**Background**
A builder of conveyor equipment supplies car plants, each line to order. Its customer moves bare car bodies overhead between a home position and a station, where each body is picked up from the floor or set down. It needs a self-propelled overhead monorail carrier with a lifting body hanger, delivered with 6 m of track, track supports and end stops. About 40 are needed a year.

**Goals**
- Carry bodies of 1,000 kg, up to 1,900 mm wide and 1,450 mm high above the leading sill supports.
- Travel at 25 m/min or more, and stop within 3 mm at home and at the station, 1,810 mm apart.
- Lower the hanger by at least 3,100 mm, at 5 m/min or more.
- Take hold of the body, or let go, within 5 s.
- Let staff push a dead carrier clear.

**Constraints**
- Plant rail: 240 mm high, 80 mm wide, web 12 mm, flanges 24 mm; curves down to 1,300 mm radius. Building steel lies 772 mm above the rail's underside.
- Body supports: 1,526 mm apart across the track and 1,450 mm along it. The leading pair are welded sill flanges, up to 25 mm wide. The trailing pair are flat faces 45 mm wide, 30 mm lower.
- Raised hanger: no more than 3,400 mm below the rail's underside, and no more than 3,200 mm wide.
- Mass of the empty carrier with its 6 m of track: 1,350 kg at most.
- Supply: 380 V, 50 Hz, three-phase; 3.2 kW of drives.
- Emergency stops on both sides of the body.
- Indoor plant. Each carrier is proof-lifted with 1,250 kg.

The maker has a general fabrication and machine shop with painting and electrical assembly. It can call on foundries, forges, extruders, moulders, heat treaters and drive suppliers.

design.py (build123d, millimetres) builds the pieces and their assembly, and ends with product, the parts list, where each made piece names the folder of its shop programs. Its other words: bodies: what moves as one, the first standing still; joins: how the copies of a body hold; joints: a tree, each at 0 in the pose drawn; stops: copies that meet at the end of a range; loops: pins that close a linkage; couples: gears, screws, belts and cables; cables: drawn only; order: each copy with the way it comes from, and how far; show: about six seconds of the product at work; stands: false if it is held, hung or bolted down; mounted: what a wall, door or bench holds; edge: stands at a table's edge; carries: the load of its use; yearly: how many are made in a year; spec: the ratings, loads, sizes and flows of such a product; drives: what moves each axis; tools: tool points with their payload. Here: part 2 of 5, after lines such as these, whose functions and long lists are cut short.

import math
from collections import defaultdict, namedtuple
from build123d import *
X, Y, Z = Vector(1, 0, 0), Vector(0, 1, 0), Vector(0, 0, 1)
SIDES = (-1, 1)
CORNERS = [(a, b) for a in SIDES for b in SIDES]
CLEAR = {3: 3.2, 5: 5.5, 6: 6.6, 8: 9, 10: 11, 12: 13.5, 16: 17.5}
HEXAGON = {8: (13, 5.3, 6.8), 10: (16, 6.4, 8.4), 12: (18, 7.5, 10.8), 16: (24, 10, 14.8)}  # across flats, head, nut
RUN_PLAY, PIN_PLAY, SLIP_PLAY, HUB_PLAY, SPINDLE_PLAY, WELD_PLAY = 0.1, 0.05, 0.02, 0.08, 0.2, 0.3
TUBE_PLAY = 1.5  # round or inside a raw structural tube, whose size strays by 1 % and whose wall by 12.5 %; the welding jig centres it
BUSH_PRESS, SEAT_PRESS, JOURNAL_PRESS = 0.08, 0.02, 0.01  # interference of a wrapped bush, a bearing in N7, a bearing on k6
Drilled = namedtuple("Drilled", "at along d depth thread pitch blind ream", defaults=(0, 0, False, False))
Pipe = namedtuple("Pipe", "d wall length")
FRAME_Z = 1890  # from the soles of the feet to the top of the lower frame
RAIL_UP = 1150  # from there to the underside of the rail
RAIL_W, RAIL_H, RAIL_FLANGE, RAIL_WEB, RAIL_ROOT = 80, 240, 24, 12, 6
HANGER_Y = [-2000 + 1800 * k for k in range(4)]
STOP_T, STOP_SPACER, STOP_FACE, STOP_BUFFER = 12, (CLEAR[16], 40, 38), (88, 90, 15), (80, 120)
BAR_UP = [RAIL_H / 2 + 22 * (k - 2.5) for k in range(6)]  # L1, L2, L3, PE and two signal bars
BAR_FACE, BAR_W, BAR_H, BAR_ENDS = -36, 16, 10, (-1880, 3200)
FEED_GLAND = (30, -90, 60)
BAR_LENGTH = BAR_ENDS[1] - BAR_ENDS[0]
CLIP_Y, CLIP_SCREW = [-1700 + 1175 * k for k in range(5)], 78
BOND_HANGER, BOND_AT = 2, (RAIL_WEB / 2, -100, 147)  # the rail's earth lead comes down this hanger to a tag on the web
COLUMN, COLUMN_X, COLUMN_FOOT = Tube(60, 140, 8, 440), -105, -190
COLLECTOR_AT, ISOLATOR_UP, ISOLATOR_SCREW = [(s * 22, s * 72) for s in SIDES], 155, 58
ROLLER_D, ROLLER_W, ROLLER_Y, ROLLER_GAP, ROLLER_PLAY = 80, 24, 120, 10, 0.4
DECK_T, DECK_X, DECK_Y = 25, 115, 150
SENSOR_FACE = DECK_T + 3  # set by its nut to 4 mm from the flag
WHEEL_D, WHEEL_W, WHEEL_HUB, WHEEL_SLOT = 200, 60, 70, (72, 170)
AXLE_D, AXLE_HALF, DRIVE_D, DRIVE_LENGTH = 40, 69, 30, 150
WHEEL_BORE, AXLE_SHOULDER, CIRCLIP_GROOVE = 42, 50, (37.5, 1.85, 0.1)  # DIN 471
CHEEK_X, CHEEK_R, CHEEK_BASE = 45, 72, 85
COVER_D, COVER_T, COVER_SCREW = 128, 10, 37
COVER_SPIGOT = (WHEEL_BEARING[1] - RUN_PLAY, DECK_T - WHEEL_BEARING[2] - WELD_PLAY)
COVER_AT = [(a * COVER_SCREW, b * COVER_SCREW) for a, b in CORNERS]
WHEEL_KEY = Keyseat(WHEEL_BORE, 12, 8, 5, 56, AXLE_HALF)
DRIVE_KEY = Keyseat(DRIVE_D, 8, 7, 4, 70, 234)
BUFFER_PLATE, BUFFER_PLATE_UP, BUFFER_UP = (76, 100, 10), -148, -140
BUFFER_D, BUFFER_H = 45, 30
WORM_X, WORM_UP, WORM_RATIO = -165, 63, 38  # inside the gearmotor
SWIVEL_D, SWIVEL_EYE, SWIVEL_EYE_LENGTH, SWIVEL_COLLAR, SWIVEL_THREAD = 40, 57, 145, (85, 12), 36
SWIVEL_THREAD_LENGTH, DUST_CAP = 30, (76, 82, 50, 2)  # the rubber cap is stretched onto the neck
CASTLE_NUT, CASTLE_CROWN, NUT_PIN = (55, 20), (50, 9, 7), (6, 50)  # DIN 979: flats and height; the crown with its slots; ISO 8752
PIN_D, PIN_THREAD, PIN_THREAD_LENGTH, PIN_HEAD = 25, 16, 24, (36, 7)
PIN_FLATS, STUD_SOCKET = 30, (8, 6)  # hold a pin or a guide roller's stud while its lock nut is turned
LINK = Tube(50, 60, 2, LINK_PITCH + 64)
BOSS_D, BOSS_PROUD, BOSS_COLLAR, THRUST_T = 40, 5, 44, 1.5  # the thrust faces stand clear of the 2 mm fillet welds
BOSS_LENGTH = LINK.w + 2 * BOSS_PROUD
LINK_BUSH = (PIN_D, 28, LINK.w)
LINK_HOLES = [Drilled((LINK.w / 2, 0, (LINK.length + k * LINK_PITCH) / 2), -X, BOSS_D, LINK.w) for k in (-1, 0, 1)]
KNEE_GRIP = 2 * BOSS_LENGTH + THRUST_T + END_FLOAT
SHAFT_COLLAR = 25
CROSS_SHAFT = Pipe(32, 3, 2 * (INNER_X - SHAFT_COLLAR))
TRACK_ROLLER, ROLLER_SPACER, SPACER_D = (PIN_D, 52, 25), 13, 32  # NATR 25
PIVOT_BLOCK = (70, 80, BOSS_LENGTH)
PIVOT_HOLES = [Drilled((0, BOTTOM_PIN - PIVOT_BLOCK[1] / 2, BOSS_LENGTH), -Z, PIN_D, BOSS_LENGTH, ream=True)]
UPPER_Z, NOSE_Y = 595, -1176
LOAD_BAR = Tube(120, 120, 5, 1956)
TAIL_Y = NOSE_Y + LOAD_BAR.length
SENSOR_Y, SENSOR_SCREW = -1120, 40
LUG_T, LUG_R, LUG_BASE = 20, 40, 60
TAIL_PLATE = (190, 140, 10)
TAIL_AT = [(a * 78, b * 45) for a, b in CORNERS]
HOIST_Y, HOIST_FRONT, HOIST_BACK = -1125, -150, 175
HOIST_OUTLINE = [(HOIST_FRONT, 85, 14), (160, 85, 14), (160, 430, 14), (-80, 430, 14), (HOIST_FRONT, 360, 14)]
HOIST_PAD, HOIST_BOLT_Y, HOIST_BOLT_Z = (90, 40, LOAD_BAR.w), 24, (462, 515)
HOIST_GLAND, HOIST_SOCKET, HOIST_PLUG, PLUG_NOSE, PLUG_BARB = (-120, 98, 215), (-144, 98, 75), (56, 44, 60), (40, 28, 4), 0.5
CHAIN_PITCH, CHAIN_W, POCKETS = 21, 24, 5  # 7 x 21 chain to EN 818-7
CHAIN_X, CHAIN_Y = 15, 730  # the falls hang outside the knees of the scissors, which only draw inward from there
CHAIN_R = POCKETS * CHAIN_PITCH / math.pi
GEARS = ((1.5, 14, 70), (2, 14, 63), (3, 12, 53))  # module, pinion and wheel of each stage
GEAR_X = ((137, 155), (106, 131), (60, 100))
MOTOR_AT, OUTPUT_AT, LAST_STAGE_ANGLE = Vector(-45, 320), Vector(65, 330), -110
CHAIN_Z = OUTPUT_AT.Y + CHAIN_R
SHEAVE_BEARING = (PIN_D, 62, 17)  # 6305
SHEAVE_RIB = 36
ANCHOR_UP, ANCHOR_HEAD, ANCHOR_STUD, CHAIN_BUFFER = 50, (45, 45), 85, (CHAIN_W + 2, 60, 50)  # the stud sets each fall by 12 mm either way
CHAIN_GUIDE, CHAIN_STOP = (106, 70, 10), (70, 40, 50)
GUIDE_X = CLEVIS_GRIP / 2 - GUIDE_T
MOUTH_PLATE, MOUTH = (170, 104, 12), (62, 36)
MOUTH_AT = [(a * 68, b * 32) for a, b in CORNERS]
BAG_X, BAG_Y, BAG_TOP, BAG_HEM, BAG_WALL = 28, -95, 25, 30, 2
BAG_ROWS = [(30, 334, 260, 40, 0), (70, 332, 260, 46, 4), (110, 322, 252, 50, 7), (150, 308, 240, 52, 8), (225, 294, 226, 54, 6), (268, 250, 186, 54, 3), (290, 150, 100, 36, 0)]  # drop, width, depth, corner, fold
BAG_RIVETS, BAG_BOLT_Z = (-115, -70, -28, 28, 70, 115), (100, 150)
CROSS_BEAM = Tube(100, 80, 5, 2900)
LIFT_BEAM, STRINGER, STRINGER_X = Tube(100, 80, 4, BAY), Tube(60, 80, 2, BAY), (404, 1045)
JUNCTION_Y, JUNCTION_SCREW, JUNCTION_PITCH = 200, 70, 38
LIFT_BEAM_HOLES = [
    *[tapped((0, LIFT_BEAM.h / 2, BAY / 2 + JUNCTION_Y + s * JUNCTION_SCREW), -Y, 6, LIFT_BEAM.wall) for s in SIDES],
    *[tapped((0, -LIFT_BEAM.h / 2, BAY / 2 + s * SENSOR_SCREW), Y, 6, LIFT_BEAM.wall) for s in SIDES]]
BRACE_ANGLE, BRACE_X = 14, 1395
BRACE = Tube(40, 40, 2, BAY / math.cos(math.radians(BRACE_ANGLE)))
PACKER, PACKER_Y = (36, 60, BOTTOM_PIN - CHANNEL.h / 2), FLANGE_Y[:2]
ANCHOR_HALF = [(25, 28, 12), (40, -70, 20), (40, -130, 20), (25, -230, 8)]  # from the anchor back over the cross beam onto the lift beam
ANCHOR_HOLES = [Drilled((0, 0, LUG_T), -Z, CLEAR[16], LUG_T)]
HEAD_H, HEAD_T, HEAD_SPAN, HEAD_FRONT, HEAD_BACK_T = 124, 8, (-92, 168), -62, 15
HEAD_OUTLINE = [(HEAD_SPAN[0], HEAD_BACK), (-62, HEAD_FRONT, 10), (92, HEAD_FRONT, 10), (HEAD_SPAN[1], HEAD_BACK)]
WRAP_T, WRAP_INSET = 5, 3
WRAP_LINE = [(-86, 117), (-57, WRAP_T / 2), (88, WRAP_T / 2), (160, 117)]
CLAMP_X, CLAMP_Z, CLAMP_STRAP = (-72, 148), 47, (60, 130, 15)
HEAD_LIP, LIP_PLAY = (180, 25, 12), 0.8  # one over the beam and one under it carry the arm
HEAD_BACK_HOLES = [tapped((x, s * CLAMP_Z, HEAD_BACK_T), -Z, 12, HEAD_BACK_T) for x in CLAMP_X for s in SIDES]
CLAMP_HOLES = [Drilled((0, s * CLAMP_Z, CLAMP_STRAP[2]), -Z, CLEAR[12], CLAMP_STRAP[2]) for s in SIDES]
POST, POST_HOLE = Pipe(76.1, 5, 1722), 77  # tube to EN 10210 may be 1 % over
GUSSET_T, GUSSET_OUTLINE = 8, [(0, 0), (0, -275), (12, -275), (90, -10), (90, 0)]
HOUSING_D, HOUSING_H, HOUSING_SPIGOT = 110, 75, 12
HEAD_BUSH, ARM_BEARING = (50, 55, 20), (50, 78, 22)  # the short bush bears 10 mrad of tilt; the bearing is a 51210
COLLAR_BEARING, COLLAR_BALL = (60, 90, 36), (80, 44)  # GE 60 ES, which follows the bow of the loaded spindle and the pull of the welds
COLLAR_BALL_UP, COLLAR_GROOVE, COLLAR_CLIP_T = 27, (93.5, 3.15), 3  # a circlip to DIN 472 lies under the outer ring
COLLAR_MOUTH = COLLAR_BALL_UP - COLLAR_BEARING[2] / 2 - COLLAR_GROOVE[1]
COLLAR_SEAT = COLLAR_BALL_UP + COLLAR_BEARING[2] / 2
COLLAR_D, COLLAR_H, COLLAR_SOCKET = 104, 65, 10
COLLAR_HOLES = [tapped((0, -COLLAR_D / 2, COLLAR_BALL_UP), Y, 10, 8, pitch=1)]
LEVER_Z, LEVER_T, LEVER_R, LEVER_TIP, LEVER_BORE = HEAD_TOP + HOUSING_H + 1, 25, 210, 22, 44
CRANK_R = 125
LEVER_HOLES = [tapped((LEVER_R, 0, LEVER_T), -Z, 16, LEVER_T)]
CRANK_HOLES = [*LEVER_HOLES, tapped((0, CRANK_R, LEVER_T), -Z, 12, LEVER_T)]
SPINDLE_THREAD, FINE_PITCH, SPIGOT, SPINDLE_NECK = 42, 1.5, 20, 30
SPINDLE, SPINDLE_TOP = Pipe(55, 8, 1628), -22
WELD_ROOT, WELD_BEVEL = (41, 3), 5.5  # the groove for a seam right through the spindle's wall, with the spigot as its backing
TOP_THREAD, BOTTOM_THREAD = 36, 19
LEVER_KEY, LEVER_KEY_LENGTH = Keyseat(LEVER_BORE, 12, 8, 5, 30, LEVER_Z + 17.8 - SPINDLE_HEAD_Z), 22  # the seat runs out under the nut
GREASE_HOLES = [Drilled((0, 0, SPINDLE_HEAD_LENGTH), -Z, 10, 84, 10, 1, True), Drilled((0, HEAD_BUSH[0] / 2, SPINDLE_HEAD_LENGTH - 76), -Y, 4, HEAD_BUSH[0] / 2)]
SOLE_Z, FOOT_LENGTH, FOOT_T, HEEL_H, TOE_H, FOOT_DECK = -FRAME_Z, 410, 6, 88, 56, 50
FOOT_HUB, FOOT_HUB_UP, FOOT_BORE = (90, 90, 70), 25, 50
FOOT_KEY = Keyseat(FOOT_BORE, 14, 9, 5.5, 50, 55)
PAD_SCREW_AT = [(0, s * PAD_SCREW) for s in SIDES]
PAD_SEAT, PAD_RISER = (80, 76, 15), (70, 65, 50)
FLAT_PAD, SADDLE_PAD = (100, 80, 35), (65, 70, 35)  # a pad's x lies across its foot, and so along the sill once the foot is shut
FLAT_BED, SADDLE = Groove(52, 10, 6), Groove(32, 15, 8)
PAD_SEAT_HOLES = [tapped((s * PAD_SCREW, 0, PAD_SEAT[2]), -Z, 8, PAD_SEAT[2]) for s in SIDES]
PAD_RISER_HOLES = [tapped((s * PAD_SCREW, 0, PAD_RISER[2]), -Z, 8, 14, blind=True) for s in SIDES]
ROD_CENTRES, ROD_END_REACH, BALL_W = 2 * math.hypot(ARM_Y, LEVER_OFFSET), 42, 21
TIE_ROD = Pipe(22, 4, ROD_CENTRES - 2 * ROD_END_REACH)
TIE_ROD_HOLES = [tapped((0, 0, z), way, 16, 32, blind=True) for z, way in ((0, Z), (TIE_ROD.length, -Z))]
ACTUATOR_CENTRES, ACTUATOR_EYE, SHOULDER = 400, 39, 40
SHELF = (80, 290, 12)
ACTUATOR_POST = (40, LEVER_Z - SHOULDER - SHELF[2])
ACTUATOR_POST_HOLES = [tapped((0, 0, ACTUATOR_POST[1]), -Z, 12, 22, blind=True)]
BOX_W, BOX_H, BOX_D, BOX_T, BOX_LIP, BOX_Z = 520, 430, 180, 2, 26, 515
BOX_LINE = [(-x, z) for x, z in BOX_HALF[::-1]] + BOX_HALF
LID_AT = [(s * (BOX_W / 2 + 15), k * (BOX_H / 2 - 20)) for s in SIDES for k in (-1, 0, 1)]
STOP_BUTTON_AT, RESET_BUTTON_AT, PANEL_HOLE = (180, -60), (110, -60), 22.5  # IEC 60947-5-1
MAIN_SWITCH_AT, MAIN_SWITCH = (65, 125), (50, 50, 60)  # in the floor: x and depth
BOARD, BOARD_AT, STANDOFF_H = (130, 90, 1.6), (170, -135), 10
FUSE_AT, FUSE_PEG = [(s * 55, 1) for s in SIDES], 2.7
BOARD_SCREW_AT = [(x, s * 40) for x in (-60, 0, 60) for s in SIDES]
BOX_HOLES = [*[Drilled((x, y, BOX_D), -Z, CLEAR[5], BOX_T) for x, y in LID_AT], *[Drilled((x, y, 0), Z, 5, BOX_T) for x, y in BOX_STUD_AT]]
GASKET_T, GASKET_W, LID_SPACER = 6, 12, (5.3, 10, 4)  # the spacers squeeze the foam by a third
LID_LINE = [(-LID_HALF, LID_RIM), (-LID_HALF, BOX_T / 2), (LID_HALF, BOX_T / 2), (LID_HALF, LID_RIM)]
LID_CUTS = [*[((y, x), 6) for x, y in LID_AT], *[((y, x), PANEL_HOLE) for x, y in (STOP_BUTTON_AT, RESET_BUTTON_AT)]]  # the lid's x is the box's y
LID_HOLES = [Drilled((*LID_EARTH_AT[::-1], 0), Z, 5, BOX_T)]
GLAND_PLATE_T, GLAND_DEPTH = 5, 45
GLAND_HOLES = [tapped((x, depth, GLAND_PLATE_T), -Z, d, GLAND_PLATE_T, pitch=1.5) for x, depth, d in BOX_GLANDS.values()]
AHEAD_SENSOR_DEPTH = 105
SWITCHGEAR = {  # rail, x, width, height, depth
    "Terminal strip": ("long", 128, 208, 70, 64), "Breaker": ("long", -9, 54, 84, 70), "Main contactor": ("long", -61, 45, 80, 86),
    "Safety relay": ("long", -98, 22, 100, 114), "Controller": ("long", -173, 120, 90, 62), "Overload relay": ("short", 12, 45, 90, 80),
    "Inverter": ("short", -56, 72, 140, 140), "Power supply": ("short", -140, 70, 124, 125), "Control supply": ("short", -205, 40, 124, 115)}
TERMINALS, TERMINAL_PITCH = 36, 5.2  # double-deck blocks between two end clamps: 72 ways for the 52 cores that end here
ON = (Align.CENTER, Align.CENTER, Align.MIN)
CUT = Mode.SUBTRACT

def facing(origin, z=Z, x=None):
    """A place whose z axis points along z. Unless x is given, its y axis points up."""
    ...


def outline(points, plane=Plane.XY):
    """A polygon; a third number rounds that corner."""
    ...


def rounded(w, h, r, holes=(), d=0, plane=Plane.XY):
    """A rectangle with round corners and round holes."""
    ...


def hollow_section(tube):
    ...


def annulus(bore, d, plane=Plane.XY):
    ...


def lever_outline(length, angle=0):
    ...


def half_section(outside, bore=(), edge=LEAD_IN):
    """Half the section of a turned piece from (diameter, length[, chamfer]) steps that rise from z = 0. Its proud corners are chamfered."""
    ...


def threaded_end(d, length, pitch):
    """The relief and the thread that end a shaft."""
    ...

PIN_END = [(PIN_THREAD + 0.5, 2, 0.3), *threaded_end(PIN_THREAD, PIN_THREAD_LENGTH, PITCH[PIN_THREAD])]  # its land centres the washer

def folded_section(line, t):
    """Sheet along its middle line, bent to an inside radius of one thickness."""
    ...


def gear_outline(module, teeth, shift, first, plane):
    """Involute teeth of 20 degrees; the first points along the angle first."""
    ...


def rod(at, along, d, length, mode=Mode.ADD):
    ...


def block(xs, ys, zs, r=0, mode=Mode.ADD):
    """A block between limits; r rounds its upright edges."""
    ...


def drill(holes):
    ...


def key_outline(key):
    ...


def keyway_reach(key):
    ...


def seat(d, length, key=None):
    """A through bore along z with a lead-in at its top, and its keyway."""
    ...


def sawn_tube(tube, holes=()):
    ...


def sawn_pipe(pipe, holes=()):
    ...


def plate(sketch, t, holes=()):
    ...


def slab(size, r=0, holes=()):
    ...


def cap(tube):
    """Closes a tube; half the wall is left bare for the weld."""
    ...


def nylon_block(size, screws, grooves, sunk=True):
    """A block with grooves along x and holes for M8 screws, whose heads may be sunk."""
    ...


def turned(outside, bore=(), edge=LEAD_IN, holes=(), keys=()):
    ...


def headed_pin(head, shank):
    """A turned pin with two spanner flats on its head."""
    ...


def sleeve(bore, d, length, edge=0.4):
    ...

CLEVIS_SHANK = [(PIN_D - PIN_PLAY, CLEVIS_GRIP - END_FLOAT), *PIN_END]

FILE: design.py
def make_sheave_spacer():
    return sleeve(PIN_D + 0.2, SPACER_D, GUIDE_X - SHEAVE_RIB / 2 - SHEAVE_BEARING[2])


def make_sheave_sleeve():
    return sleeve(PIN_D + 0.2, SPACER_D, SHEAVE_RIB)


# ---------------------------------------------------------------- stabiliser

def make_scissor_link():
    return sawn_tube(LINK, LINK_HOLES)


def make_link_cap():
    return cap(LINK)


def make_link_boss(stock=0):
    """Its collar stops on the tube, and the bush on the step in its bore. stock: what is left in the bore until it is welded."""
    shank = BOSS_LENGTH - BOSS_PROUD
    return turned([(BOSS_COLLAR, BOSS_PROUD), (BOSS_D - WELD_PLAY, shank)], [(PIN_D + 1, BOSS_PROUD, 0.2), (LINK_BUSH[1] - stock, shank, 0.5 + stock / 2)], 0.5)


LINK_SHANK = [(PIN_D - RUN_PLAY, KNEE_GRIP), *PIN_END]


def make_link_pin():
    return headed_pin(PIN_HEAD, LINK_SHANK)


def make_cross_shaft():
    return sawn_pipe(CROSS_SHAFT)


def make_shaft_end():
    return turned([(CROSS_SHAFT.d - 2 * CROSS_SHAFT.wall - WELD_PLAY, SPIGOT), (38, SHAFT_COLLAR), (PIN_D - RUN_PLAY, KNEE_GRIP), *PIN_END])


def make_roller_spacer():
    return sleeve(PIN_D + 0.2, SPACER_D, ROLLER_SPACER)


# ---------------------------------------------------------------- lower frame

def make_cross_beam():
    return sawn_tube(CROSS_BEAM)


def make_beam_cap():
    return cap(CROSS_BEAM)


def make_lift_beam():
    return sawn_tube(LIFT_BEAM, LIFT_BEAM_HOLES)


def make_lower_stringer():
    return sawn_tube(STRINGER)


def make_brace():
    mitre = Z.rotate(Axis.Y, -BRACE_ANGLE)
    with BuildPart() as brace:
        extrude(hollow_section(BRACE), BRACE.length + BRACE.w, both=True)
        split(bisect_by=Plane((0, 0, 0), z_dir=mitre), keep=Keep.TOP)
        split(bisect_by=Plane((0, 0, BRACE.length), z_dir=mitre), keep=Keep.BOTTOM)
    return brace.part


def make_channel_packer():
    return slab(PACKER, 3)


def make_pivot_block():
    return slab(PIVOT_BLOCK, holes=PIVOT_HOLES)


def make_anchor_lug():
    return plate(outline(ANCHOR_HALF + [(-x, y, r) for x, y, r in ANCHOR_HALF[::-1]]), LUG_T, ANCHOR_HOLES)


def make_actuator_shelf():
    return slab(SHELF, 15)


def make_actuator_post():
    with BuildPart() as post:
        rod((0, 0, 0), Z, *ACTUATOR_POST)
        drill(ACTUATOR_POST_HOLES)
    return post.part


# ---------------------------------------------------------------- arms

def make_head_back():
    return plate(outline([(x, y * HEAD_H / 2) for x, y in zip(HEAD_SPAN + HEAD_SPAN[::-1], (-1, -1, 1, 1))]), HEAD_BACK_T, HEAD_BACK_HOLES)


def make_head_lip():
    return slab(HEAD_LIP)


def make_head_plate():
    """The post is clamped for welding against the side of the hole that faces the cross beam."""
    with BuildPart() as head:
        extrude(outline(HEAD_OUTLINE), HEAD_T)
        with Locations((0, (POST.d - POST_HOLE) / 2)):
            Hole(POST_HOLE / 2)
    return head.part


def make_head_wrap():
    with BuildPart() as wrap:
        extrude(folded_section(WRAP_LINE, WRAP_T), HEAD_H / 2 - HEAD_T, both=True)
    return wrap.part


def make_clamp_strap():
    return slab(CLAMP_STRAP, 6, CLAMP_HOLES)


def make_post():
    return sawn_pipe(POST)


def make_gusset():
    return plate(outline(GUSSET_OUTLINE), GUSSET_T)


BUSH_SHOULDER = 44


def make_head_housing():
    recess = ARM_BEARING[2] - 1
    bush_seat = HOUSING_SPIGOT + HOUSING_H - BUSH_SHOULDER - recess
    return turned([(POST.d - 2 * POST.wall - TUBE_PLAY, HOUSING_SPIGOT), (HOUSING_D, HOUSING_H, 2)],
                  [(HEAD_BUSH[0] + 1.5, BUSH_SHOULDER, 0.4), (HEAD_BUSH[1], bush_seat), (ARM_BEARING[1] + 0.5, recess)])


COLLAR_STEPS = ([(COLLAR_D, COLLAR_H, 2)],
                [(COLLAR_BEARING[1] - SEAT_PRESS, COLLAR_SEAT), (72, COLLAR_H - COLLAR_SEAT - COLLAR_SOCKET, 0.4), (POST_HOLE, COLLAR_SOCKET)])


def make_post_collar():
    with BuildPart() as collar:
        revolve(half_section(*COLLAR_STEPS), Axis.Z)
        rod((0, 0, COLLAR_MOUTH), Z, *COLLAR_GROOVE, CUT)
        drill(COLLAR_HOLES)
    return collar.part


SPINDLE_STUB = [(SPINDLE.d - 2 * SPINDLE.wall - WELD_PLAY, SPIGOT), (*WELD_ROOT, 0.2), (SPINDLE.d, SPINDLE_NECK - WELD_ROOT[1], WELD_BEVEL)]


def make_spindle_head():
    journal = (HEAD_BUSH[0] - SPINDLE_PLAY, LEVER_Z - SPINDLE_TOP - SPINDLE_NECK)
    return turned([*SPINDLE_STUB, journal, (LEVER_BORE - HUB_PLAY, LEVER_T - 1, 1.2), *threaded_end(SPINDLE_THREAD, TOP_THREAD, FINE_PITCH)], holes=GREASE_HOLES, keys=[LEVER_KEY])


def make_spindle():
    return sawn_pipe(SPINDLE)


def make_spindle_foot():
    journal = (COLLAR_BEARING[0] - PIN_PLAY, SPINDLE_TOP - SPINDLE.length - SPINDLE_NECK - (SOLE_Z + FOOT_HUB_UP + FOOT_HUB[2]))
    return turned([*threaded_end(SPINDLE_THREAD, BOTTOM_THREAD, FINE_PITCH)[::-1], (FOOT_BORE - HUB_PLAY, FOOT_HUB[2] - 1), journal, *SPINDLE_STUB[::-1]], keys=[FOOT_KEY])


def make_lever():
    with BuildPart() as lever:
        extrude(lever_outline(LEVER_R), LEVER_T)
        seat(LEVER_BORE, LEVER_T, LEVER_KEY)
        drill(LEVER_HOLES)
    return lever.part


def make_bell_crank():
    with BuildPart() as crank:
        extrude(lever_outline(LEVER_R), LEVER_T)
        extrude(lever_outline(CRANK_R, 90), LEVER_T)
        fillet(crank.edges().filter_by(Axis.Z).sort_by_distance((HOUSING_D / 2, HOUSING_D / 2, 0))[0], 15)
        seat(LEVER_BORE, LEVER_T, LEVER_KEY)
        drill(CRANK_HOLES)
    return crank.part


def make_tie_rod():
    return sawn_pipe(TIE_ROD, TIE_ROD_HOLES)


def make_foot_hub():
    with BuildPart() as hub:
        Box(*FOOT_HUB, align=ON)
        seat(FOOT_BORE, FOOT_HUB[2], FOOT_KEY)
    return hub.part


def make_foot_side():
    heel = FOOT_HUB[0] / 2
    return plate(outline([(-heel, 0, 3), (FOOT_LENGTH, 0), (FOOT_LENGTH, TOE_H), (300, TOE_H, 50), (heel, HEEL_H, 50), (-heel, HEEL_H, 3)]), FOOT_T)


def make_foot_deck():
    return slab((FOOT_LENGTH - FOOT_HUB[0] / 2, FOOT_HUB[1], FOOT_T))


def make_toe_plate():
    return slab((FOOT_HUB[1] + 2 * FOOT_T, TOE_H, FOOT_T), 2)


def make_pad_seat():
    return slab(PAD_SEAT, 5, PAD_SEAT_HOLES)


def make_pad_riser():
    return slab(PAD_RISER, holes=PAD_RISER_HOLES)


def make_flat_pad():
    """Its wide flat bed takes up the body's tolerance; a lip on each side keeps the sill from sliding off."""
    return nylon_block(FLAT_PAD, PAD_SCREW_AT, [FLAT_BED])


def make_saddle_pad():
    """Its groove runs across the foot; it takes the sill's welded flange, and locates the body across the track."""
    return nylon_block(SADDLE_PAD, PAD_SCREW_AT, [SADDLE])


# ---------------------------------------------------------------- control box

BOX_BOLT_AT = [(x, y + UPPER_Z - BOX_Z) for x, y in TAIL_AT]
STANDOFF_AT, STANDOFF_D = [(BOARD_AT[0] + x, BOARD_AT[1] + y) for x, y in BOARD_SCREW_AT], 4.2
STANDOFF_HOLES = [Drilled((x, y, 0), Z, STANDOFF_D, BOX_T) for x, y in STANDOFF_AT]


def make_control_box():
    with BuildPart() as box:
        extrude(folded_section(BOX_LINE, BOX_T), BOX_H / 2, both=True)
        with Locations(*BOX_BOLT_AT):
            Cylinder(CLEAR[8] / 2, BOX_T, align=ON, mode=CUT)
        drill(BOX_HOLES + STANDOFF_HOLES)
    return box.part


def box_end_outline():
    x = BOX_W / 2 - BOX_T
    return outline([(-x, BOX_T, BOX_T + 0.5), (x, BOX_T, BOX_T + 0.5), (x, BOX_D), (-x, BOX_D)])


def make_gland_plate():
    return plate(box_end_outline(), GLAND_PLATE_T, GLAND_HOLES)


def make_box_floor():
    return plate(box_end_outline(), BOX_T, [Drilled((*MAIN_SWITCH_AT, 0), Z, PANEL_HOLE, BOX_T)])


def make_lid_gasket():
    with BuildPart() as gasket:
        extrude(rounded(BOX_W + 2 * BOX_LIP, BOX_H, 4, LID_AT, LID_SPACER[1]), GASKET_T)
        extrude(rounded(BOX_W - 2 * GASKET_W, BOX_H - 2 * GASKET_W, 6), GASKET_T, mode=CUT)
    return gasket.part


def make_box_lid():
    with BuildPart() as lid:
        extrude(folded_section(LID_LINE, BOX_T), BOX_W / 2 + BOX_LIP, both=True)
        for at, d in LID_CUTS:
            rod((*at, 0), Z, d, BOX_T, CUT)
        drill(LID_HOLES)
    return lid.part


def make_relay_board():
    return plate(rounded(*BOARD[:2], 0, BOARD_SCREW_AT, CLEAR[3]), BOARD[2], [Drilled((x, y, 0), Z, FUSE_PEG, BOARD[2]) for x, y in FUSE_AT])


# ---------------------------------------------------------------- standard parts

def hexagon(flats, z=0):
    with BuildSketch(Plane.XY.offset(z)) as sketch:
        RegularPolygon(flats / 2, 6, major_radius=False)
    return sketch.sketch


def make_bolt(d, length):
    with BuildPart() as bolt:
        extrude(hexagon(HEXAGON[d][0]), HEXAGON[d][1])
        rod((0, 0, 0), -Z, d, length)
    return bolt.part


def make_screw(d, length, head, high, socket, shoulder=None):
    with BuildPart() as screw:
        rod((0, 0, 0), Z, head, high)
        chamfer(screw.edges().sort_by(Axis.Z)[-1], d / 10)
        extrude(hexagon(socket, high / 2), high, mode=CUT)
        rod((0, 0, 0), -Z, d, length)
        if shoulder:
            rod((0, 0, 0), -Z, *shoulder)
    return screw.part


def make_nut(d, flats, high, insert=0):
    with BuildPart() as nut:
        extrude(hexagon(flats), high)
        if insert:
            rod((0, 0, high), Z, 0.9 * flats, insert)
        Hole(d / 2)
    return nut.part


def make_slotted_nut(d, outside, high):
    with BuildPart() as nut:
        revolve(half_section([(outside, high, 2)], [(d, high)]), Axis.Z)
        with PolarLocations(outside / 2, 4, 45):
            Box(6, 7, high, align=ON, mode=CUT)
    return nut.part


def make_castle_nut():
    with BuildPart() as nut:
        extrude(hexagon(CASTLE_NUT[0]), CASTLE_NUT[1])
        rod((0, 0, CASTLE_NUT[1]), Z, *CASTLE_CROWN[:2])
        with Locations((0, 0, CASTLE_NUT[1])), PolarLocations(0, 3):
            Box(CASTLE_NUT[0], CASTLE_CROWN[2], CASTLE_CROWN[1], align=ON, mode=CUT)
        Hole(SWIVEL_THREAD / 2)
    return nut.part


def make_dust_cap():
    bore, d, high, lid = DUST_CAP
    return turned([(d, high, 1)], [(bore, high - lid, 0.5), (0, lid)])


def make_ring(bore, d, width):
    return plate(annulus(bore, d), width)


def make_bush(bore, d, length):
    return sleeve(bore, d + BUSH_PRESS, length)


def make_race(size, outer, share=0.3):
    bore, d, width = size
    parting, rib = bore + share * (d - bore), 2
    steps = lambda play: [(parting + play, (width - play) / 3), (parting + rib + play, (width + 2 * play) / 3), (parting + play, (width - play) / 3)]
    return turned([(d, width)], steps(0.06), 0.3) if outer else turned(steps(0), [(bore, width)], 0.3)


def make_thrust_race(size, upper):
    bore, d, high = size
    if upper:
        return sleeve(bore, d - 0.5, 0.3 * high)
    return turned([(d, 0.3 * high), (d - 4, 0.4 * high)], [(bore + 2, 0.3 * high), (bore + 5, 0.4 * high)], 0.4)


def make_spherical_race(outer):
    """One ring of a spherical plain bearing, about its centre."""
    with BuildPart() as ring:
        if outer:
            Cylinder(COLLAR_BEARING[1] / 2, COLLAR_BEARING[2])
            Sphere(COLLAR_BALL[0] / 2 + 0.04, mode=CUT)
        else:
            Sphere(COLLAR_BALL[0] / 2)
            Cylinder(COLLAR_BALL[0], COLLAR_BALL[1], mode=Mode.INTERSECT)
            Hole(COLLAR_BEARING[0] / 2)
    return ring.part


def make_key(key):
    return plate(key_outline(key), key.h)


def make_lever_key():
    """Form AB: round below, square above."""
    with BuildPart() as key:
        extrude(key_outline(LEVER_KEY), LEVER_KEY.h)
        split(bisect_by=Plane.XY.offset(LEVER_KEY.middle - LEVER_KEY.length / 2 + LEVER_KEY_LENGTH), keep=Keep.BOTTOM)
    return key.part


def make_stud(d, length):
    with BuildPart() as stud:
        rod((0, 0, 0), Z, d, length)
    return stud.part


def make_circlip():
    with BuildPart() as clip:
        with BuildSketch():
            with Locations((-0.8, 0)):
                Circle(22.4)
            with Locations((22, 0)):
                RectangleRounded(7, 16, 2)
                with GridLocations(0, 10, 1, 2):
                    Circle(1.25, mode=CUT)
                Rectangle(10, 4, mode=CUT)
            Circle(CIRCLIP_GROOVE[0] / 2, mode=CUT)
        extrude(amount=1.75)
    return clip.part


def make_collar_circlip():
    with BuildPart() as clip:
        with BuildSketch():
            Circle(COLLAR_GROOVE[0] / 2)
            with Locations((1.8, 0)):
                Circle(41, mode=CUT)
            with Locations(*[(40, s * 14) for s in SIDES]):
                Circle(4.2)
                Circle(1.75, mode=CUT)
            Rectangle(COLLAR_GROOVE[0], 22, align=(Align.MIN, Align.CENTER), mode=CUT)
        extrude(amount=COLLAR_CLIP_T)
    return clip.part


def make_grease_nipple():
    with BuildPart() as nipple:
        extrude(hexagon(11), 4)
        revolve(half_section([(5, 7), (6.5, 4, 1)]), Axis.Z)
        rod((0, 0, 0), -Z, 10, 6)
    return nipple.part


def make_gland(thread, cable):
    with BuildPart() as gland:
        extrude(hexagon(thread + 4), 5)
        revolve(half_section([(thread, 8), (thread + 3, 16, 2)]), Axis.Z)
        rod((0, 0, 0), -Z, thread, 8)
        Hole(cable / 2)
    return gland.part


def make_running_wheel():
    with BuildPart() as wheel:
        nave = (70, (WHEEL_HUB - WHEEL_W) / 2)
        revolve(half_section([nave, (WHEEL_D, WHEEL_W, 3), nave]), Axis.Z)
        for z in (0, WHEEL_HUB - 25):
            extrude(annulus(72, 150, Plane.XY.offset(z)), 25, mode=CUT)
        seat(WHEEL_BORE, WHEEL_HUB, WHEEL_KEY)
    return wheel.part


ROLLER_LIFT = ROLLER_GAP + (RAIL_FLANGE - ROLLER_W) / 2


def make_guide_stud():
    with BuildPart() as stud:
        revolve(half_section([(36, ROLLER_LIFT), (28, ROLLER_W - 5), (36, 5)], edge=0.4), Axis.Z)
        rod((0, 0, 0), -Z, 16, 48)
        extrude(hexagon(STUD_SOCKET[0], ROLLER_LIFT + ROLLER_W), -STUD_SOCKET[1], mode=CUT)
    return stud.part


def make_guide_roller():
    return turned([(ROLLER_D, ROLLER_W, 2.5)], [(28.06, ROLLER_W - 5.1), (38, 5.1)], 0.4)


def make_buffer():
    with BuildPart() as buffer:
        rod((0, 0, 0), Z, BUFFER_D, BUFFER_H)
        fillet(buffer.edges().sort_by(Axis.Z)[-1], 8)
        rod((0, 0, BUFFER_H), -Z, 14, 6, CUT)
        rod((0, 0, 0), -Z, 10, BUFFER_PLATE[2])
    return buffer.part


def make_stop_buffer():
    with BuildPart() as buffer:
        rod((0, 0, 0), Z, *STOP_BUFFER)
        fillet(buffer.edges().sort_by(Axis.Z)[-1], 6)
        rod((0, 0, 0), -Z, 12, 35)
    return buffer.part


def make_rod_end():
    with BuildPart() as end:
        Cylinder(21, 15)
        rod((16, 0, 0), X, 16, 50)
        Sphere(14.3, mode=CUT)
    return end.part


def make_rod_end_ball():
    with BuildPart() as ball:
        Sphere(14.27)
        Box(30, 30, BALL_W, mode=Mode.INTERSECT)
        Hole(8.05)
    return ball.part


def make_chain_anchor():
    """A forked head, whose pin takes the last link, on a threaded stud."""
    d, high = ANCHOR_HEAD
    with BuildPart() as anchor:
        extrude(hexagon(d), high)
        block((-4.5, 4.5), (-d, d), (14, high), mode=CUT)
        rod((-10, 0, 29), X, 8, 20)
        rod((0, 0, 0), -Z, 16, ANCHOR_STUD)
    return anchor.part


def make_chain_stop():
    """Pinned through the slack ends of both chains; it is wider than the hoist's chain way."""
    with BuildPart() as stop:
        extrude(rounded(*CHAIN_STOP[:2], 8), CHAIN_STOP[2])
        for s in SIDES:
            block((s * CHAIN_X - 4, s * CHAIN_X + 4), (-CHAIN_W / 2, CHAIN_W / 2), (CHAIN_STOP[2] / 2, CHAIN_STOP[2]), mode=CUT)
    return stop.part


# ---------------------------------------------------------------- bought electrical parts

def make_cable_tie(section, cable_at, thick, wide):
    x, y = cable_at
    out = X * math.copysign(1, x) if not y else Y * math.copysign(1, y)
    with BuildPart() as tie:
        with BuildSketch(mode=Mode.PRIVATE) as bundle:
            Circle(section.d / 2) if isinstance(section, Pipe) else add(rounded(section.w, section.h, 2 * section.wall))
            with Locations(cable_at):
                RectangleRounded(thick, wide, 0.45 * thick, rotation=90 * bool(y))
            with Locations(Vector(cable_at) - out * thick / 2):
                Rectangle(thick, wide, rotation=90 * bool(y))
        with BuildSketch():
            offset(bundle.sketch, 1.4)
            add(bundle.sketch, mode=CUT)
        extrude(amount=3.8, both=True)
    return tie.part


def make_conductor_bar():
    return slab((BAR_W, BAR_H, BAR_LENGTH))


def make_bar_clip():
    with BuildPart() as clip:
        extrude(rounded(24, 176, 4, [(0, s * CLIP_SCREW) for s in SIDES], CLEAR[5]), 3)
        block((-12, 12), (-68, 68), (0, 31.5))
        for up in BAR_UP:
            y, face = up - RAIL_H / 2, -BAR_FACE - RAIL_WEB / 2
            block((-12, 12), (y - BAR_H / 2, y + BAR_H / 2), (face - BAR_W, face), mode=CUT)
            block((-12, 12), (y - BAR_H / 2 + 0.5, y + BAR_H / 2 - 0.5), (face, 32), mode=CUT)
    return clip.part


def make_bar_end(feed):
    """A hood over the ends of the bars, which enter from -x. The feed has their terminals and a gland on top."""
    face = -BAR_FACE - RAIL_WEB / 2
    with BuildPart() as hood:
        extrude(rounded(24, 176, 4, [(0, s * CLIP_SCREW) for s in SIDES], CLEAR[5]), 3)
        block((-30, 70 if feed else 14), (-68, 68), (0, 80 if feed else 34), 3)
        for up in BAR_UP:
            block((-30, 0), (up - (RAIL_H + BAR_H) / 2, up - (RAIL_H - BAR_H) / 2), (face - BAR_W, face), mode=CUT)
        if feed:
            rod(FEED_GLAND, Y, 28, 22)
    return hood.part


def make_collector():
    """Six poles, each with two sprung shoes that bridge the gaps in the bars."""
    reach = BAR_FACE - COLUMN_X - COLUMN.w / 2
    with BuildPart() as collector:
        extrude(rounded(70, 164, 6, COLLECTOR_AT, 6), 10)
        block((-14, 14), (-62, 62), (6, 16))
        for up in BAR_UP:
            for s in SIDES:
                arm = [(8, 8), (62, reach - 9), (92, reach - 9), (88, reach), (38, reach), (36, reach - 9), (46, reach - 9), (8, 15)]
                extrude(outline([(s * x, z) for x, z in arm], Plane.XZ.offset(up - RAIL_H / 2)), 2.5, both=True)
    return collector.part

def footed_case(w, length, high, screw):
    """A moulded case on a foot with two M6 holes."""
    extrude(rounded(min(w, 56), 2 * screw + 18, 4, [(0, s * screw) for s in SIDES], CLEAR[6]), 6)
    extrude(rounded(w, length, 6), high)


def make_isolator():
    with BuildPart() as isolator:
        footed_case(80, 95, 92, ISOLATOR_SCREW)
        rod((0, 0, 92), Z, 50, 6)
        block((-6, 6), (-22, 22), (98, 112), 3)
        rod((-22, -45, 62), -Y, 24, 20)
        rod((38, 0, 62), X, 24, 22)
    return isolator.part


def make_range_sensor():
    with BuildPart() as sensor:
        footed_case(56, 60, 105, SENSOR_SCREW)
        for z in (40, 76):
            rod((0, -30, z), Y, 28, 1.5, CUT)
        rod((0, 30, 60), Y, 14, 3)
    return sensor.part


def make_body_sensor():
    with BuildPart() as sensor:
        footed_case(26, 54, 45, SENSOR_SCREW)
        rod((0, 0, 45), -Z, 18, 1, CUT)
        rod((13, 0, 25), X, 14, 20)
    return sensor.part


def make_junction_box():
    with BuildPart() as box:
        footed_case(80, 120, 55, JUNCTION_SCREW)
        for s in SIDES:
            for k in (-1, 0, 1):
                rod((s * 38, k * JUNCTION_PITCH, 28), X * s, 22, 22)
    return box.part


MUSHROOM = [(30, 10), (20, 8), (40, 14, 4)]
STATION_SOCKET, LOAD_PIN_HEAD = (17, 46, 30), (36, 30)


def make_stop_station():
    with BuildPart() as station:
        footed_case(56, 60, 50, SENSOR_SCREW)
        revolve(half_section([(24, 50), *MUSHROOM]), Axis.Z)
        rod(STATION_SOCKET, -Y, 14, 18)
    return station.part


def make_load_pin():
    """A sheave's axle with strain gauges; its head holds the amplifier and the socket."""
    return headed_pin(LOAD_PIN_HEAD, CLEVIS_SHANK)


def make_hoist_plug():
    with BuildPart() as hood:
        extrude(rounded(*HOIST_PLUG[:2], 6), HOIST_PLUG[2])
        chamfer(hood.faces().sort_by(Axis.Z)[-1].edges(), 4)
        rod((0, 0, HOIST_PLUG[2]), Z, 26, 18)
        extrude(rounded(*PLUG_NOSE[:2], 3), -PLUG_NOSE[2])
        x, z = PLUG_NOSE[0] / 2, -PLUG_NOSE[2]
        extrude(outline([(-x, z), (x, z), (x + PLUG_BARB, z / 2), (-x - PLUG_BARB, z / 2)], Plane.XZ), 5, both=True)  # the two latches
    return hood.part


def make_main_switch():
    with BuildPart() as switch:
        extrude(rounded(*MAIN_SWITCH[:2], 4), MAIN_SWITCH[2])
        with Locations((0, 0, MAIN_SWITCH[2])), GridLocations(13, 34, 3, 2):
            Cylinder(3, 6, mode=CUT)
        rod((0, 0, 0), -Z, 22, 12)
    return switch.part


def make_switch_handle():
    with BuildPart() as handle:
        revolve(half_section([(60, 16, 2)], [(22, 12), (0, 4)]), Axis.Z)
        block((-6, 6), (-28, 28), (16, 34), 3)
        rod((-6, 16, 25), X, 8, 12, CUT)  # for the padlock
    return handle.part


def make_flag_sensor():
    with BuildPart() as sensor:
        rod((0, 0, SENSOR_FACE), -Z, 18, 62)
        extrude(hexagon(24, -4), 4)
    return sensor.part


def make_din_rail(length):
    with BuildPart() as rail:
        half = [(13.5, 0), (13.5, 6.5), (17.5, 6.5), (17.5, 7.5), (12.5, 7.5), (12.5, 1)]
        extrude(outline(half + [(-y, z) for y, z in half[::-1]], Plane.YZ), length / 2, both=True)
        with GridLocations(length - 18, 0, 2, 1):
            Hole(CLEAR[5] / 2)
    return rail.part


def make_switchgear(name):
    """A module that clips over the lips of the top-hat rail, with a row of terminals on each shoulder."""
    w, h, deep = SWITCHGEAR[name][2:]
    half = [(17.5, 0), (17.5, -1), (16.9, -1), (16.9, -1.5), (17.6, -3), (24, -3), (24, 0), (h / 2, 0), (h / 2, 0.75 * deep), (h / 2 - 14, 0.75 * deep), (h / 2 - 14, deep)]
    with BuildPart() as module:
        extrude(outline(half + [(-y, z) for y, z in half[::-1]], Plane.YZ), w / 2, both=True)
        if name == "Terminal strip":
            for z, rows in ((0.75 * deep, h - 14), (deep, h - 42)):
                with Locations((0, 0, z)), GridLocations(TERMINAL_PITCH, rows, TERMINALS, 2):
                    Box(3.6, 3.6, 6, mode=CUT)
        else:
            with Locations((0, 0, 0.75 * deep)), GridLocations(12, h - 14, max(int(w / 14), 2), 2):
                Cylinder(2.5, 6, mode=CUT)
    return module.part


def make_button(head):
    with BuildPart() as button:
        revolve(half_section(head), Axis.Z)
        rod((0, 0, 0), -Z, 22, 40)
    return button.part


def make_actuator_case():
    """The outer tube with its rear eye at the origin, the gear head, and the motor beside the tube."""
    with BuildPart() as case:
        Cylinder(16, ACTUATOR_EYE)
        block((0, 30), (-14, 14), (-12, 12))
        extrude(rounded(112, 54, 20, plane=Plane((26, 28, 0), x_dir=Y, z_dir=X)), 50)
        rod((76, 0, 0), X, 36, 270)
        rod((76, 56, 0), X, 52, 120)
        rod((90, 0, 0), X, 25.1, 260, CUT)
        Cylinder(8.03, ACTUATOR_EYE, mode=CUT)
    return case.part


def make_actuator_rod():
    with BuildPart() as ram:
        Cylinder(16, ACTUATOR_EYE)
        rod((0, 0, 0), -X, 25, 300)
        Cylinder(8.03, ACTUATOR_EYE, mode=CUT)
    return ram.part


# ---------------------------------------------------------------- travel gearmotor, about the wheel's centre

def on_worm(y0, y1, d, mode=Mode.ADD):
    rod((WORM_X, y0, WORM_UP), Y, d, y1 - y0, mode)


GEARMOTOR_GRIP = 180
PINION_SEAT, PINION_PRESS = 11, 0.015


def make_travel_gear_case():
    face = -CHEEK_X - DECK_T
    with BuildPart() as case:
        extrude(rounded(140, 158, 16, plane=Plane((-290, 0, 19), x_dir=Y, z_dir=X)), 180)
        rod((face, 0, 0), -X, COVER_D - 4, 40)
        rod((face, 0, 0), X, *COVER_SPIGOT)
        rod((-290, -50, 82), -X, 10, 125)  # clutch release rod
        rod((-60, 0, 0), -X, 70, 30, CUT)
        rod((-60, 0, 0), -X, 45.06, 170, CUT)
        rod((WORM_X + 20, 0, 0), -X, 92, 40, CUT)
        rod((-112, 0, 0), -X, 75, 106, CUT)
        on_worm(-70, 62, 40, CUT)
        for y, z in COVER_AT:
            rod((face, y, z), -X, CLEAR[10], 220, CUT)
            rod((face - GEARMOTOR_GRIP, y, z), -X, 20, 40, CUT)
    return case.part


def make_travel_worm_wheel():
    with BuildPart() as wheel:
        rod((-100, 0, 0), -X, 45, 124)
        rod((-128, 0, 0), -X, 52, 74)
        rod((WORM_X + 14, 0, 0), -X, 90, 28)
        rod((-100, 0, 0), -X, DRIVE_D, 124, CUT)
        block((-224, -100), (-DRIVE_KEY.w / 2, DRIVE_KEY.w / 2), (0, keyway_reach(DRIVE_KEY)), mode=CUT)
    return wheel.part


def make_travel_motor_case():
    with BuildPart() as case:
        with BuildSketch(Plane((WORM_X, -82, WORM_UP), x_dir=X, z_dir=-Y)):
            Circle(60)
            with PolarLocations(63, 20):
                Rectangle(12, 3)
        extrude(amount=168)
        on_worm(-82, -70, 138)
        on_worm(-345, -250, 138)
        block((WORM_X - 95, WORM_X - 55), (-170, -90), (WORM_UP - 55, WORM_UP + 20), 6)  # terminal box
        on_worm(-236, -70, 110, CUT)
        on_worm(-250, -236, 40, CUT)
        on_worm(-343, -250, 134, CUT)
        with Locations(facing((WORM_X, -344, WORM_UP), Y)), GridLocations(0, 12, 1, 7):
            Box(80, 6, 4, mode=CUT)
    return case.part


def make_travel_stator():
    with BuildPart() as stator:
        on_worm(-200, -110, 110)
        on_worm(-224, -86, 98)
        on_worm(-224, -86, 66, CUT)
    return stator.part


def make_travel_rotor():
    with BuildPart() as rotor:
        on_worm(-335, -70, 17)
        on_worm(-70, -45, PINION_SEAT + PINION_PRESS)
        on_worm(-200, -110, 65)
        on_worm(-259, -252, 84)  # brake disc
        with BuildSketch(Plane((WORM_X, -312, WORM_UP), x_dir=X, z_dir=-Y)):
            with PolarLocations(31, 7):
                Rectangle(54, 2.5)
        extrude(amount=22)
    return rotor.part


def make_travel_worm():
    with BuildPart() as worm:
        on_worm(-70, 60, 17)
        on_worm(-25, 25, 35)
        on_worm(-70, -44, PINION_SEAT, CUT)
    return worm.part


def make_travel_brake():
    with BuildPart() as brake:
        on_worm(-300, -250, 108)
        on_worm(-259.3, -250, 88, CUT)
        on_worm(-300, -250, 26, CUT)
    return brake.part


def make_travel_encoder():
    with BuildPart() as encoder:
        on_worm(-310, -300, 60)
        on_worm(-310, -300, 18, CUT)
    return encoder.part


# ---------------------------------------------------------------- chain hoist

def gear_centres():
    """The four shafts of the hoist, from the motor to the chain wheel."""
    a, b, c = [module * (pinion + wheel) / 2 for module, pinion, wheel in GEARS]
    second = OUTPUT_AT + Vector(c, 0).rotate(Axis.Z, LAST_STAGE_ANGLE)
    span = second - MOTOR_AT
    swing = math.degrees(math.acos((a * a + span.length**2 - b * b) / (2 * a * span.length)))
    return [MOTOR_AT, MOTOR_AT + span.normalized().rotate(Axis.Z, -swing) * a, second, OUTPUT_AT]


SHAFTS = gear_centres()
HOIST_BEARING, OUTPUT_BEARING = (17, 40, 12), (35, 62, 14)  # 6203 on the motor, NJ 203 on the layshafts; NU 1007 rollers, 38 kN static against 17.4
HOIST_BEARING_AT = [(0, -214), (0, 38), (1, 38), (2, 38), (1, 162), (2, 162)]  # shaft, x
OUTPUT_BEARING_X = (-44, 36)
CHAIN_WAY = CHAIN_X + CHAIN_W / 2 + 2
HOIST_SWITCHGEAR_X = (-262, -207, -152, -97)
LIMIT_DUCT, MOTOR_DUCT, BRAKE_DUCT = (110, 150), -180, -245


def on_shaft(k, x0, x1, d, mode=Mode.ADD):
    rod((x0, SHAFTS[k].X, SHAFTS[k].Y), X, d, x1 - x0, mode)


def shaft_plane(k, x):
    return Plane((x, SHAFTS[k].X, SHAFTS[k].Y), x_dir=Y, z_dir=X)


def teeth(stage, wheel):
    """A stage's pinion or wheel: a tooth of the pinion points into a gap of the wheel."""
    module, count, line = GEARS[stage][0], GEARS[stage][1 + wheel], SHAFTS[stage + 1] - SHAFTS[stage]
    first = math.degrees(math.atan2(line.Y, line.X)) + wheel * (180 + 180 / count)
    x0, x1 = GEAR_X[stage]
    extrude(gear_outline(module, count, -0.35 if wheel else 0.35, first, shaft_plane(stage + wheel, x0)), x1 - x0)


def motor_outline(x, inset=0):
    a, b = 105 - inset, 38 - 0.4 * inset
    return outline([(-a, -a), (a, -a), (a, b, 14), (b, a, 14), (-b, a, 14), (-a, b, 14)], shaft_plane(0, x))


def make_hoist_body():
    with BuildPart() as body:
        extrude(outline(HOIST_OUTLINE, Plane.YZ.offset(-48)), 98)
        block((-48, -30), (HOIST_FRONT, 160), (85, 215), mode=CUT)
        block((-LOAD_BAR.w / 2, LOAD_BAR.w / 2), (-45, 45), (430, 488), 5)  # suspension lug
        for x in (-22, 10):
            block((x, x + 12), (-45, 45), (445, 488), mode=CUT)
        extrude(rounded(*MOUTH_PLATE[:2], 8, MOUTH_AT, 10, Plane((0, HOIST_BACK, CHAIN_Z), x_dir=X, z_dir=-Y)), 15)
        block((BAG_X - 33, BAG_X + 41), (HOIST_FRONT + 14, HOIST_FRONT + 50), (40, 85), 4)  # chain stripper and its screws
        for a, b in CORNERS:
            rod((BAG_X + a * 18, HOIST_FRONT + 14, 66 + b * 8), -Y, 10, 5)
        chain_way = [(HOIST_BACK, 346), (HOIST_BACK, 381), (14, 381, 40), (14, 240), (-75, 85), (-30, 85), (50, 230), (50, 282), (114, 282, 30), (114, 346)]
        extrude(outline(chain_way, Plane.YZ), CHAIN_WAY, both=True, mode=CUT)
        on_shaft(0, -48, 50, 24, CUT)
        on_shaft(3, OUTPUT_BEARING_X[0], 50, OUTPUT_BEARING[1], CUT)
        for k in range(3):
            on_shaft(k, 38, 50, HOIST_BEARING[1], CUT)
        rod((-30, *LIMIT_DUCT), X, 10, 80, CUT)
        for a, b in CORNERS:
            rod((a * LOAD_BAR.w / 2, b * HOIST_BOLT_Y, HOIST_BOLT_Z[0]), X * -a, 12, 26, CUT)
        for z in BAG_BOLT_Z:
            rod((BAG_X, HOIST_FRONT, z), Y, 8, 18, CUT)
    return body.part


def make_hoist_gear_cover():
    with BuildPart() as cover:
        extrude(outline(HOIST_OUTLINE, Plane.YZ.offset(50)), 155)
        fillet(cover.faces().sort_by(Axis.X)[-1].edges(), 8)
        with BuildSketch(Plane.YZ.offset(50)):
            add(outline(HOIST_OUTLINE))
            offset(amount=-7)
        extrude(amount=147, mode=CUT)
        for z in range(115, 350, 36):  # cooling ribs
            block((56, 196), (HOIST_FRONT - 4, HOIST_FRONT + 2), (z, z + 6), 2)
        for k in (1, 2):
            on_shaft(k, 162, 197, 54)
            on_shaft(k, 162, 174, HOIST_BEARING[1], CUT)
        for y, z in ((-130, 105), (140, 105), (140, 410), (-75, 410)):  # cover screws
            rod((205, y, z), X, 13, 3)
    return cover.part


def make_hoist_motor_case():
    with BuildPart() as case:
        extrude(motor_outline(-217), 169)
        for z in range(228, 352, 16):  # gaps between the cooling fins
            for y in (HOIST_FRONT, 46):
                block((-209, -60), (y, y + 14), (z, z + 9), mode=CUT)
        on_shaft(0, -200, -48, 150, CUT)
        on_shaft(0, -217, -200, HOIST_BEARING[1], CUT)
        rod((MOTOR_DUCT, MOTOR_AT.X, 215), Z, 16, 40, CUT)
    return case.part


def make_hoist_fan_cover():
    with BuildPart() as cover:
        extrude(motor_outline(-320), 103)
        chamfer(cover.faces().sort_by(Axis.X)[0].edges().sort_by(Axis.Z)[1:], 3)
        extrude(motor_outline(-316, 3), 99, mode=CUT)
        with Locations(shaft_plane(0, -318)), GridLocations(0, 14, 1, 9):
            Box(120, 7, 6, mode=CUT)
        rod((BRAKE_DUCT, MOTOR_AT.X, 215), Z, 16, 3, CUT)
    return cover.part


def make_hoist_switch_box():
    with BuildPart() as box:
        extrude(outline([(-320, 215), (-312, 75, 8), (-30, 75), (-30, 215)], Plane.XZ.offset(-HOIST_FRONT)), -285)
        block((-308, -34), (HOIST_FRONT + 4, 131), (79, 207), 6, CUT)
        rod(HOIST_GLAND, -Z, 25, 8, CUT)
        extrude(rounded(*PLUG_NOSE[:2], 3, plane=Plane(HOIST_SOCKET)), PLUG_NOSE[2], mode=CUT)
        extrude(rounded(PLUG_NOSE[0] + 4 * PLUG_BARB, 12, 0, plane=Plane(HOIST_SOCKET).offset(PLUG_NOSE[2])), -PLUG_NOSE[2] / 2, mode=CUT)
        for x in (MOTOR_DUCT, BRAKE_DUCT):
            rod((x, MOTOR_AT.X, 215), -Z, 16, 8, CUT)
        rod((-34, *LIMIT_DUCT), X, 10, 4, CUT)
    return box.part


def make_hoist_contactor():
    with BuildPart() as contactor:
        Box(45, 76, 50, align=ON)
        Box(45, 44, 68, align=ON)
        with Locations((0, 0, 50)), GridLocations(13, 60, 3, 2):
            Cylinder(3, 6, mode=CUT)
    return contactor.part


def make_hoist_terminals():
    with BuildPart() as strip:
        Box(170, 40, 36, align=ON)
        with Locations((0, 0, 36)), GridLocations(13, 24, 12, 2):
            Cylinder(2.5, 6, mode=CUT)
    return strip.part


def make_hoist_stator():
    with BuildPart() as stator:
        on_shaft(0, -170, -80, 150)
        on_shaft(0, -194, -56, 132)
        on_shaft(0, -194, -56, 85, CUT)
    return stator.part


def make_hoist_rotor():
    with BuildPart() as rotor:
        on_shaft(0, -305, GEAR_X[0][0], HOIST_BEARING[0])
        on_shaft(0, -170, -80, 84)
        on_shaft(0, -228, -219, 110)  # brake disc
        with BuildSketch(shaft_plane(0, -304)):
            with PolarLocations(42, 7):
                Rectangle(76, 3)
        extrude(amount=26)
        on_shaft(0, *GEAR_X[0], PINION_SEAT + PINION_PRESS)
    return rotor.part


def make_hoist_pinion():
    with BuildPart() as pinion:
        teeth(0, False)
        on_shaft(0, *GEAR_X[0], PINION_SEAT, CUT)
    return pinion.part


def make_hoist_brake():
    with BuildPart() as brake:
        on_shaft(0, -268, -217, 136)
        on_shaft(0, -228.3, -217, 114, CUT)
        on_shaft(0, -268, -217, 30, CUT)
    return brake.part


def make_hoist_layshaft(k):
    with BuildPart() as shaft:
        on_shaft(k, 39, 173, HOIST_BEARING[0])
        on_shaft(k, 50, 162, 22)
        teeth(k - 1, True)
        teeth(k, False)
    return shaft.part


def make_chain_wheel():
    with BuildPart() as wheel:
        on_shaft(3, -42, GEAR_X[2][0], OUTPUT_BEARING[0])
        on_shaft(3, 1 - CHAIN_WAY, CHAIN_WAY - 1, 84)
        for s in SIDES:  # two rows of pockets
            extrude(annulus(2 * CHAIN_R - 8, 90, shaft_plane(3, s * CHAIN_X)), 9, both=True, mode=CUT)
        teeth(2, True)
        on_shaft(3, GEAR_X[2][1], 160, 10)
    return wheel.part


def make_hoist_limit_switch():
    with BuildPart() as switch:
        extrude(rounded(60, 56, 6, plane=shaft_plane(3, 145)), 52)
        on_shaft(3, 145, 162, 10.1, CUT)
    return switch.part


def make_hoist_encoder():
    with BuildPart() as encoder:
        on_shaft(3, 108, 145, 54)
        on_shaft(3, 108, 145, 10.1, CUT)
    return encoder.part


def make_slip_clutch():
    with BuildPart() as clutch:
        on_shaft(1, GEAR_X[0][1], 158, 90)
        on_shaft(1, 158, 161, 60)
        on_shaft(1, GEAR_X[0][1], 161, 22, CUT)
    return clutch.part


def bag_section(drop, w, deep, corner, fold, inset=0):
    """A level section of the bag, whose front and back hang in folds."""
    x, y, r = w / 2 - corner, deep / 2 - corner, corner - inset
    with BuildSketch(Plane((BAG_X, BAG_Y, BAG_TOP - drop))) as sketch:
        with BuildLine():
            for s in SIDES:
                Spline(*[(s * x * (k / 3 - 1), -s * (y + r - fold * (k % 2))) for k in range(7)], tangents=[(s, 0), (s, 0)])
                RadiusArc((s * x, -s * (y + r)), (s * (x + r), -s * y), -r)
                Line((s * (x + r), -s * y), (s * (x + r), s * y))
                RadiusArc((s * (x + r), s * y), (s * x, s * (y + r)), -r)
        make_face()
    return sketch.sketch


def bag_rim(inset):
    w, deep, corner = BAG_ROWS[0][1:4]
    return rounded(w - 2 * inset, deep - 2 * inset, corner - inset, plane=Plane((BAG_X, BAG_Y, BAG_TOP)))


BAG_RIVET_AT = [((BAG_X + x, BAG_Y + s * (BAG_ROWS[0][2] / 2 - 5), BAG_TOP - 14), Y * s) for x in BAG_RIVETS for s in SIDES]


def make_chain_bag():
    floor = (BAG_ROWS[-1][0] - BAG_WALL, *BAG_ROWS[-1][1:])
    with BuildPart() as bag:
        loft([bag_section(*row) for row in BAG_ROWS])
        loft([*[bag_section(*row, BAG_WALL) for row in BAG_ROWS[:-2]], bag_section(*BAG_ROWS[-2], 2 * BAG_WALL), bag_section(*floor, 2 * BAG_WALL)], mode=CUT)
        with BuildPart():  # the doubled hem
            extrude(bag_rim(-1), -BAG_HEM - 2)
            extrude(bag_rim(BAG_WALL + 1), -BAG_HEM - 2, mode=CUT)
        for at, way in BAG_RIVET_AT:
            rod(at, way, 5, 8, CUT)
    return bag.part


def make_bag_frame():
    front = BAG_Y - BAG_ROWS[0][2] / 2
    with BuildPart() as frame:
        extrude(bag_rim(BAG_WALL + 1), -25)
        extrude(bag_rim(BAG_WALL + 5), -25, mode=CUT)
        for at, way in BAG_RIVET_AT:
            rod(at, way, 5, 6)
            rod(Vector(at) + way * 6, way, 10, 2)
        block((BAG_X - 42, BAG_X + 42), (front - 1, front + 24), (BAG_TOP, BAG_TOP + 12))
        web = [(front + 2, BAG_TOP + 10), (front + 24, BAG_TOP + 10), (HOIST_FRONT, 66), (HOIST_FRONT, 86), (HOIST_FRONT - 12, 86)]
        extrude(outline(web, Plane.YZ.offset(BAG_X)), 4, both=True)
        block((BAG_X - 9, BAG_X + 9), (HOIST_FRONT - 4, HOIST_FRONT), (70, 164))
        for z in BAG_BOLT_Z:
            rod((BAG_X, HOIST_FRONT, z), -Y, CLEAR[8], 4, CUT)
    return frame.part


# ---------------------------------------------------------------- layout: where each copy sits, what holds it, and when it goes in

PLACES, BODIES = defaultdict(list), defaultdict(list)
JOINS, JOINTS, LOOPS, COUPLES = [], [], [], []
DATUM, TRACK = Pos(0, 0, FRAME_Z), Pos(0, 0, FRAME_Z + RAIL_UP)
HOIST = DATUM * Pos(0, HOIST_Y, 0)
BOX = DATUM * facing((0, TAIL_Y + TAIL_PLATE[2], BOX_Z), Y)
BONDED = TRACK * Pos(0, HANGER_Y[BOND_HANGER], 0)
AHEAD_PAD = BOX * facing((0, BOX_H / 2, AHEAD_SENSOR_DEPTH), Y, X)
UPPER, LOWER, HAND = "upper frame", "lower frame", {-1: "left", 1: "right"}


def point(place, at=(0, 0, 0)):
    return list((place * Pos(*at)).position)


def heading(place, way=Z):
    return Vector(point(place, way)) - place.position


def copy(piece, body, place, **joins):
    """Places one more copy of a piece, joins it (weld=, press=, snap=, tie=) to earlier ones, and gives its name."""
    PLACES[piece].append(place)
    name = f"{piece}-{len(PLACES[piece])}"
    BODIES[body].append(name)
    for kind, others in joins.items():
        JOINS.extend([name, other, kind] for other in ([others] if isinstance(others, str) else others))
    return name


def hinge(name, on, moves, place, axis=None, **more):
    JOINTS.append({"name": name, "type": "hinge", "on": on, "moves": moves, "at": point(place), "axis": list(heading(place) if axis is None else axis), **more})
